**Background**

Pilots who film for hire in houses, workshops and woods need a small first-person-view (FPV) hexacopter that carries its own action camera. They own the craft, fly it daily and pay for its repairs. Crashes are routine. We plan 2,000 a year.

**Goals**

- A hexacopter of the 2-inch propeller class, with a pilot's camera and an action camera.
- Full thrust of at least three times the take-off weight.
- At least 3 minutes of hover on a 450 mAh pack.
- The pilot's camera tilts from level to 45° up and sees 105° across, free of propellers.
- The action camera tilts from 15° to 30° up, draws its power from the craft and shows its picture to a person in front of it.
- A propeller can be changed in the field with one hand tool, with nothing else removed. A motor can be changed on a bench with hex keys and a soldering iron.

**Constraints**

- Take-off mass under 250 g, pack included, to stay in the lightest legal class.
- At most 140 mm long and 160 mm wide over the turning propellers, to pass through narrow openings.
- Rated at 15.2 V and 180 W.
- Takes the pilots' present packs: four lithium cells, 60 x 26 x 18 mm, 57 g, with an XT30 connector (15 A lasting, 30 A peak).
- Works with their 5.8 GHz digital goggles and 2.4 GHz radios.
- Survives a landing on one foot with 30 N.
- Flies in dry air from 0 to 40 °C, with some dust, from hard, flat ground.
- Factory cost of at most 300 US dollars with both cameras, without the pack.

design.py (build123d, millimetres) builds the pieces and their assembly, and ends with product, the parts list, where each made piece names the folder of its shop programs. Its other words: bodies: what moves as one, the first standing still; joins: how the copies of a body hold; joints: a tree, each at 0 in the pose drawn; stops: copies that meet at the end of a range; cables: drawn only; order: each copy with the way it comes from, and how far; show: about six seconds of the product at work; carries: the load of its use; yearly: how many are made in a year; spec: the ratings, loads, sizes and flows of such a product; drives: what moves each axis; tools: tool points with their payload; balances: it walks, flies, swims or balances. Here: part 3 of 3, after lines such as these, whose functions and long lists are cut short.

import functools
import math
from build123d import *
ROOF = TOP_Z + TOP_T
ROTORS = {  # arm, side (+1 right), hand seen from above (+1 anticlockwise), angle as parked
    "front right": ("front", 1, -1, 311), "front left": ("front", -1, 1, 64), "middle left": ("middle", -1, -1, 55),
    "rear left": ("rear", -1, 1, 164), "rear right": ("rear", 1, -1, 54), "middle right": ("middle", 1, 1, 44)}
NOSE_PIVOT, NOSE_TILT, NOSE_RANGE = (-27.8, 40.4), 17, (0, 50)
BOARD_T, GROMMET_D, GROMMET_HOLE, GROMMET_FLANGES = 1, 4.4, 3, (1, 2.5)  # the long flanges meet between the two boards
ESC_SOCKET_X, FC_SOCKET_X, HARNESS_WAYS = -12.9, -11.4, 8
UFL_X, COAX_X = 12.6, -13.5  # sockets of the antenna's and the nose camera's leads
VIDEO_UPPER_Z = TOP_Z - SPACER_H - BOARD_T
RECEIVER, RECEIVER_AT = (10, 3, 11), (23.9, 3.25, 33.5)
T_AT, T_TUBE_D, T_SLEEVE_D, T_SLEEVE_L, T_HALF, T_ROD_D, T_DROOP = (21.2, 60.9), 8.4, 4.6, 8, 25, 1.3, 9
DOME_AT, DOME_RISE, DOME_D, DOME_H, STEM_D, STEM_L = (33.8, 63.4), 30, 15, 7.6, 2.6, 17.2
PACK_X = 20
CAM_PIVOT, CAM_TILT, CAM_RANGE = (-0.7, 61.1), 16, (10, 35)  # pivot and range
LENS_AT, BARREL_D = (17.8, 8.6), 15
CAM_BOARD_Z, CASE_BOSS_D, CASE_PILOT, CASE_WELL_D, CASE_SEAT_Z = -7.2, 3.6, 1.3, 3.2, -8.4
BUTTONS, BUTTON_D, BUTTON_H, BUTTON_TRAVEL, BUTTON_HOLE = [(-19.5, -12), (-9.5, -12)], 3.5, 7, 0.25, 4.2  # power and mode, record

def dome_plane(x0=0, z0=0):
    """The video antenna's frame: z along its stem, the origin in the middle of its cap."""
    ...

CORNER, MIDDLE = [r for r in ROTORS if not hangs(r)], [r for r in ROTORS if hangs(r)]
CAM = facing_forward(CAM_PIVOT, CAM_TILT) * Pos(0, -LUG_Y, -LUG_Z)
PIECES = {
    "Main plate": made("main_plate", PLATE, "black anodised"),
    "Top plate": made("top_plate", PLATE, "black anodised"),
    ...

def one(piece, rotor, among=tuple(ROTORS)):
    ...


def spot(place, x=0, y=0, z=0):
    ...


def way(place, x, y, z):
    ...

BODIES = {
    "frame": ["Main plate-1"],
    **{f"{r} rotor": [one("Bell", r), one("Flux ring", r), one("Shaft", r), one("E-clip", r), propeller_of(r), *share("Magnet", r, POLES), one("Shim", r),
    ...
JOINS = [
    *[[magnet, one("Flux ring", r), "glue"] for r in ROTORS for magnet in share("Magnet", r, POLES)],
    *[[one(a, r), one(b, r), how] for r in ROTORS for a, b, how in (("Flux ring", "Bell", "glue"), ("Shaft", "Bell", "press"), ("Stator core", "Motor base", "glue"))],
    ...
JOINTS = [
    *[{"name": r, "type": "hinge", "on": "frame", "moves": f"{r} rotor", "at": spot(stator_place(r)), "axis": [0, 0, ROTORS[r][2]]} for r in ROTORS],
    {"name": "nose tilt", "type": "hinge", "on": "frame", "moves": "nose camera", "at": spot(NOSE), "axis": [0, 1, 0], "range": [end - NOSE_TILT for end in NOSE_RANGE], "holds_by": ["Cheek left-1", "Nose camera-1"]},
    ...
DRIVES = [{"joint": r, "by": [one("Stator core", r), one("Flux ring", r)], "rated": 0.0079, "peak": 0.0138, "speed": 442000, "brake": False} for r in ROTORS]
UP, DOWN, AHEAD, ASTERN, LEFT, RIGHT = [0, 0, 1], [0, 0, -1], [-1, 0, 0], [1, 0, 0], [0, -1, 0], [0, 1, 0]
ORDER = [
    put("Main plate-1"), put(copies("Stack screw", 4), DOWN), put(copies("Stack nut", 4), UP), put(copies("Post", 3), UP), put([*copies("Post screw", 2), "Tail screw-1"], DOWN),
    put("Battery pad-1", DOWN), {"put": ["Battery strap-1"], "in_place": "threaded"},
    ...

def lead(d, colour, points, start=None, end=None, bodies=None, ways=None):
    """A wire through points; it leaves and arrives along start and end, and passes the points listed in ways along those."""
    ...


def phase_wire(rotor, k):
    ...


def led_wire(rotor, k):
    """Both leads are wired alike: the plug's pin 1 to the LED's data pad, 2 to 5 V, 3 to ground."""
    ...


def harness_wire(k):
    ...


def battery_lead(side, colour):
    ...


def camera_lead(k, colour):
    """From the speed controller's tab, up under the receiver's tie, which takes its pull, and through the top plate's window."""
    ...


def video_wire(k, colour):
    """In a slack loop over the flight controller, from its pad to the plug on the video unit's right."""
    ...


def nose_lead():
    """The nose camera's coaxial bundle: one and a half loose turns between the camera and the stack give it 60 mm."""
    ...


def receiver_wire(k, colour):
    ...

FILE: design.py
# Supply rails
#   VBAT, 15.2 V (17.4 V full): a 4-cell pack on the XT30 plug, 5 A in hover and 13 A in brisk flight, over 18 AWG to the speed controller's tab and its 220 uF.
#     A shunt there holds bursts to the plug's 30 A: all six controllers read it and cut their duty.
#     One motor alone at full throttle takes 6.5 A of its 7 A peak, and lifts 1.9 N at 48,000 rpm; all six at the limit lift 1.5 N each.
#     The action camera (0.4 A) hangs on the tab; the harness takes 0.8 A to the flight controller, which hands 0.5 A on to the video unit with its serial port.
#   10 V, 20 mA: a regulator on the speed controller, for the gate drivers.
#   5 V, 1 A: step-down converter on the flight controller, for the receiver (four wires) and the two LED boards (three wires and a plug each).
#     The converter and the USB socket each feed this rail through a Schottky diode, so USB never powers VBAT.
#   3.3 V: one regulator on each control board, for the processors and the inertial sensor.
#   The video unit feeds and reads the nose camera over a coaxial bundle; in the action camera, flex leads join screen and sensor to the main board.
#   Six throttle signals run in the harness.
# Stop: the radio's arming switch, or loss of the link, stops all six drives; pulling the XT30 plug cuts the supply.
# the flight controller reads the pack's voltage and warns the pilot.
WIRE_COLOURS = ("red", "black", "yellow", "white")
DOME = Location(dome_plane())
CABLES = [
    *[phase_wire(r, k) for r in ROTORS for k in range(3)], *[led_wire(r, k) for r in MIDDLE for k in range(3)], *[harness_wire(k) for k in range(HARNESS_WAYS)],
    battery_lead(-1, "red"), battery_lead(1, "black"), camera_lead(0, "red"), camera_lead(1, "black"),
    *[wire(k, colour) for wire in (video_wire, receiver_wire) for k, colour in enumerate(WIRE_COLOURS)],
    nose_lead(),
    lead(0.3, "orange", [spot(CAM, LENS_AT[0] - 8.5, LENS_AT[1], -9), spot(CAM, LENS_AT[0] - 11.5, LENS_AT[1], -8.6), spot(CAM, LENS_AT[0] - 13, LENS_AT[1], CAM_BOARD_Z)], bodies=dict.fromkeys(range(3), "action camera")),
    lead(1.1, "black", [spot(DOME, 0, 0, -STEM_L), (16.7, 0, 51.9), (UFL_X + 0.6, 0, VIDEO_UPPER_Z + BOARD_T + 1.3)], way(DOME, 0, 0, -1), AHEAD, ways={1: (-0.4, 0, -1)}),
    lead(0.8, "black", [(RECEIVER_AT[0] - 2, RECEIVER_AT[1], RECEIVER_AT[2] + RECEIVER[2]), (17.6, 2.6, 50.6), (16.2, 2.2, ROOF + 1), (14.6, 0.8, T_AT[1] - 2.2), (T_AT[0] - T_SLEEVE_D / 2, 0, T_AT[1])], UP, ASTERN),
]

product = {
    "name": "Flywoo Venom H20 FPV hexacopter",
    "yearly": 2000,
    "pieces": PIECES,
    "bodies": BODIES,
    "joins": JOINS,
    "joints": JOINTS,
    "stops": [*[{"joint": "nose tilt", "at": end - NOSE_TILT, "between": ["Nose camera-1", "Cheek left-1"]} for end in NOSE_RANGE],
              *[{"joint": "camera tilt", "at": end - CAM_TILT, "between": ["Camera back cover-1", "Camera mount-1"]} for end in CAM_RANGE]],
    "drives": DRIVES,
    "balances": True,
    "tools": [{"on": "Battery strap-1", "at": [PACK_X, 0, 12], "payload_kg": 0.057}],
    "cables": CABLES,
    "order": ORDER,
    "show": [{"move": {"nose tilt": 25, "camera tilt": 14}, "seconds": 1},
             {"move": {"record": BUTTON_TRAVEL}, "seconds": 0.2}, {"move": {"record": 0}, "seconds": 0.2},
             {"move": {r: 360 for r in ROTORS}, "light": True, "seconds": 1.2},
             {"move": {r: 2520 for r in ROTORS}, "seconds": 3, "steady": True},
             {"move": {**{r: 2880 for r in ROTORS}, "nose tilt": 0, "camera tilt": 0}, "seconds": 1}],
    "carries": [{"on": ["Battery strap-1"], "newtons": 2.3}],  # the 57 g pack at full thrust
    "spec": {"grams": 151, "volts": 15.2, "watts": 180,
             "mates": [["Speed controller-1", "holes 16"], ["Top plate-1", "holes 20"], ["Motor base-1", "PCD 9"]],
             "loads": [{"on": one("Motor base", r), "newtons": 1.9, "way": UP} for r in ROTORS]},
}
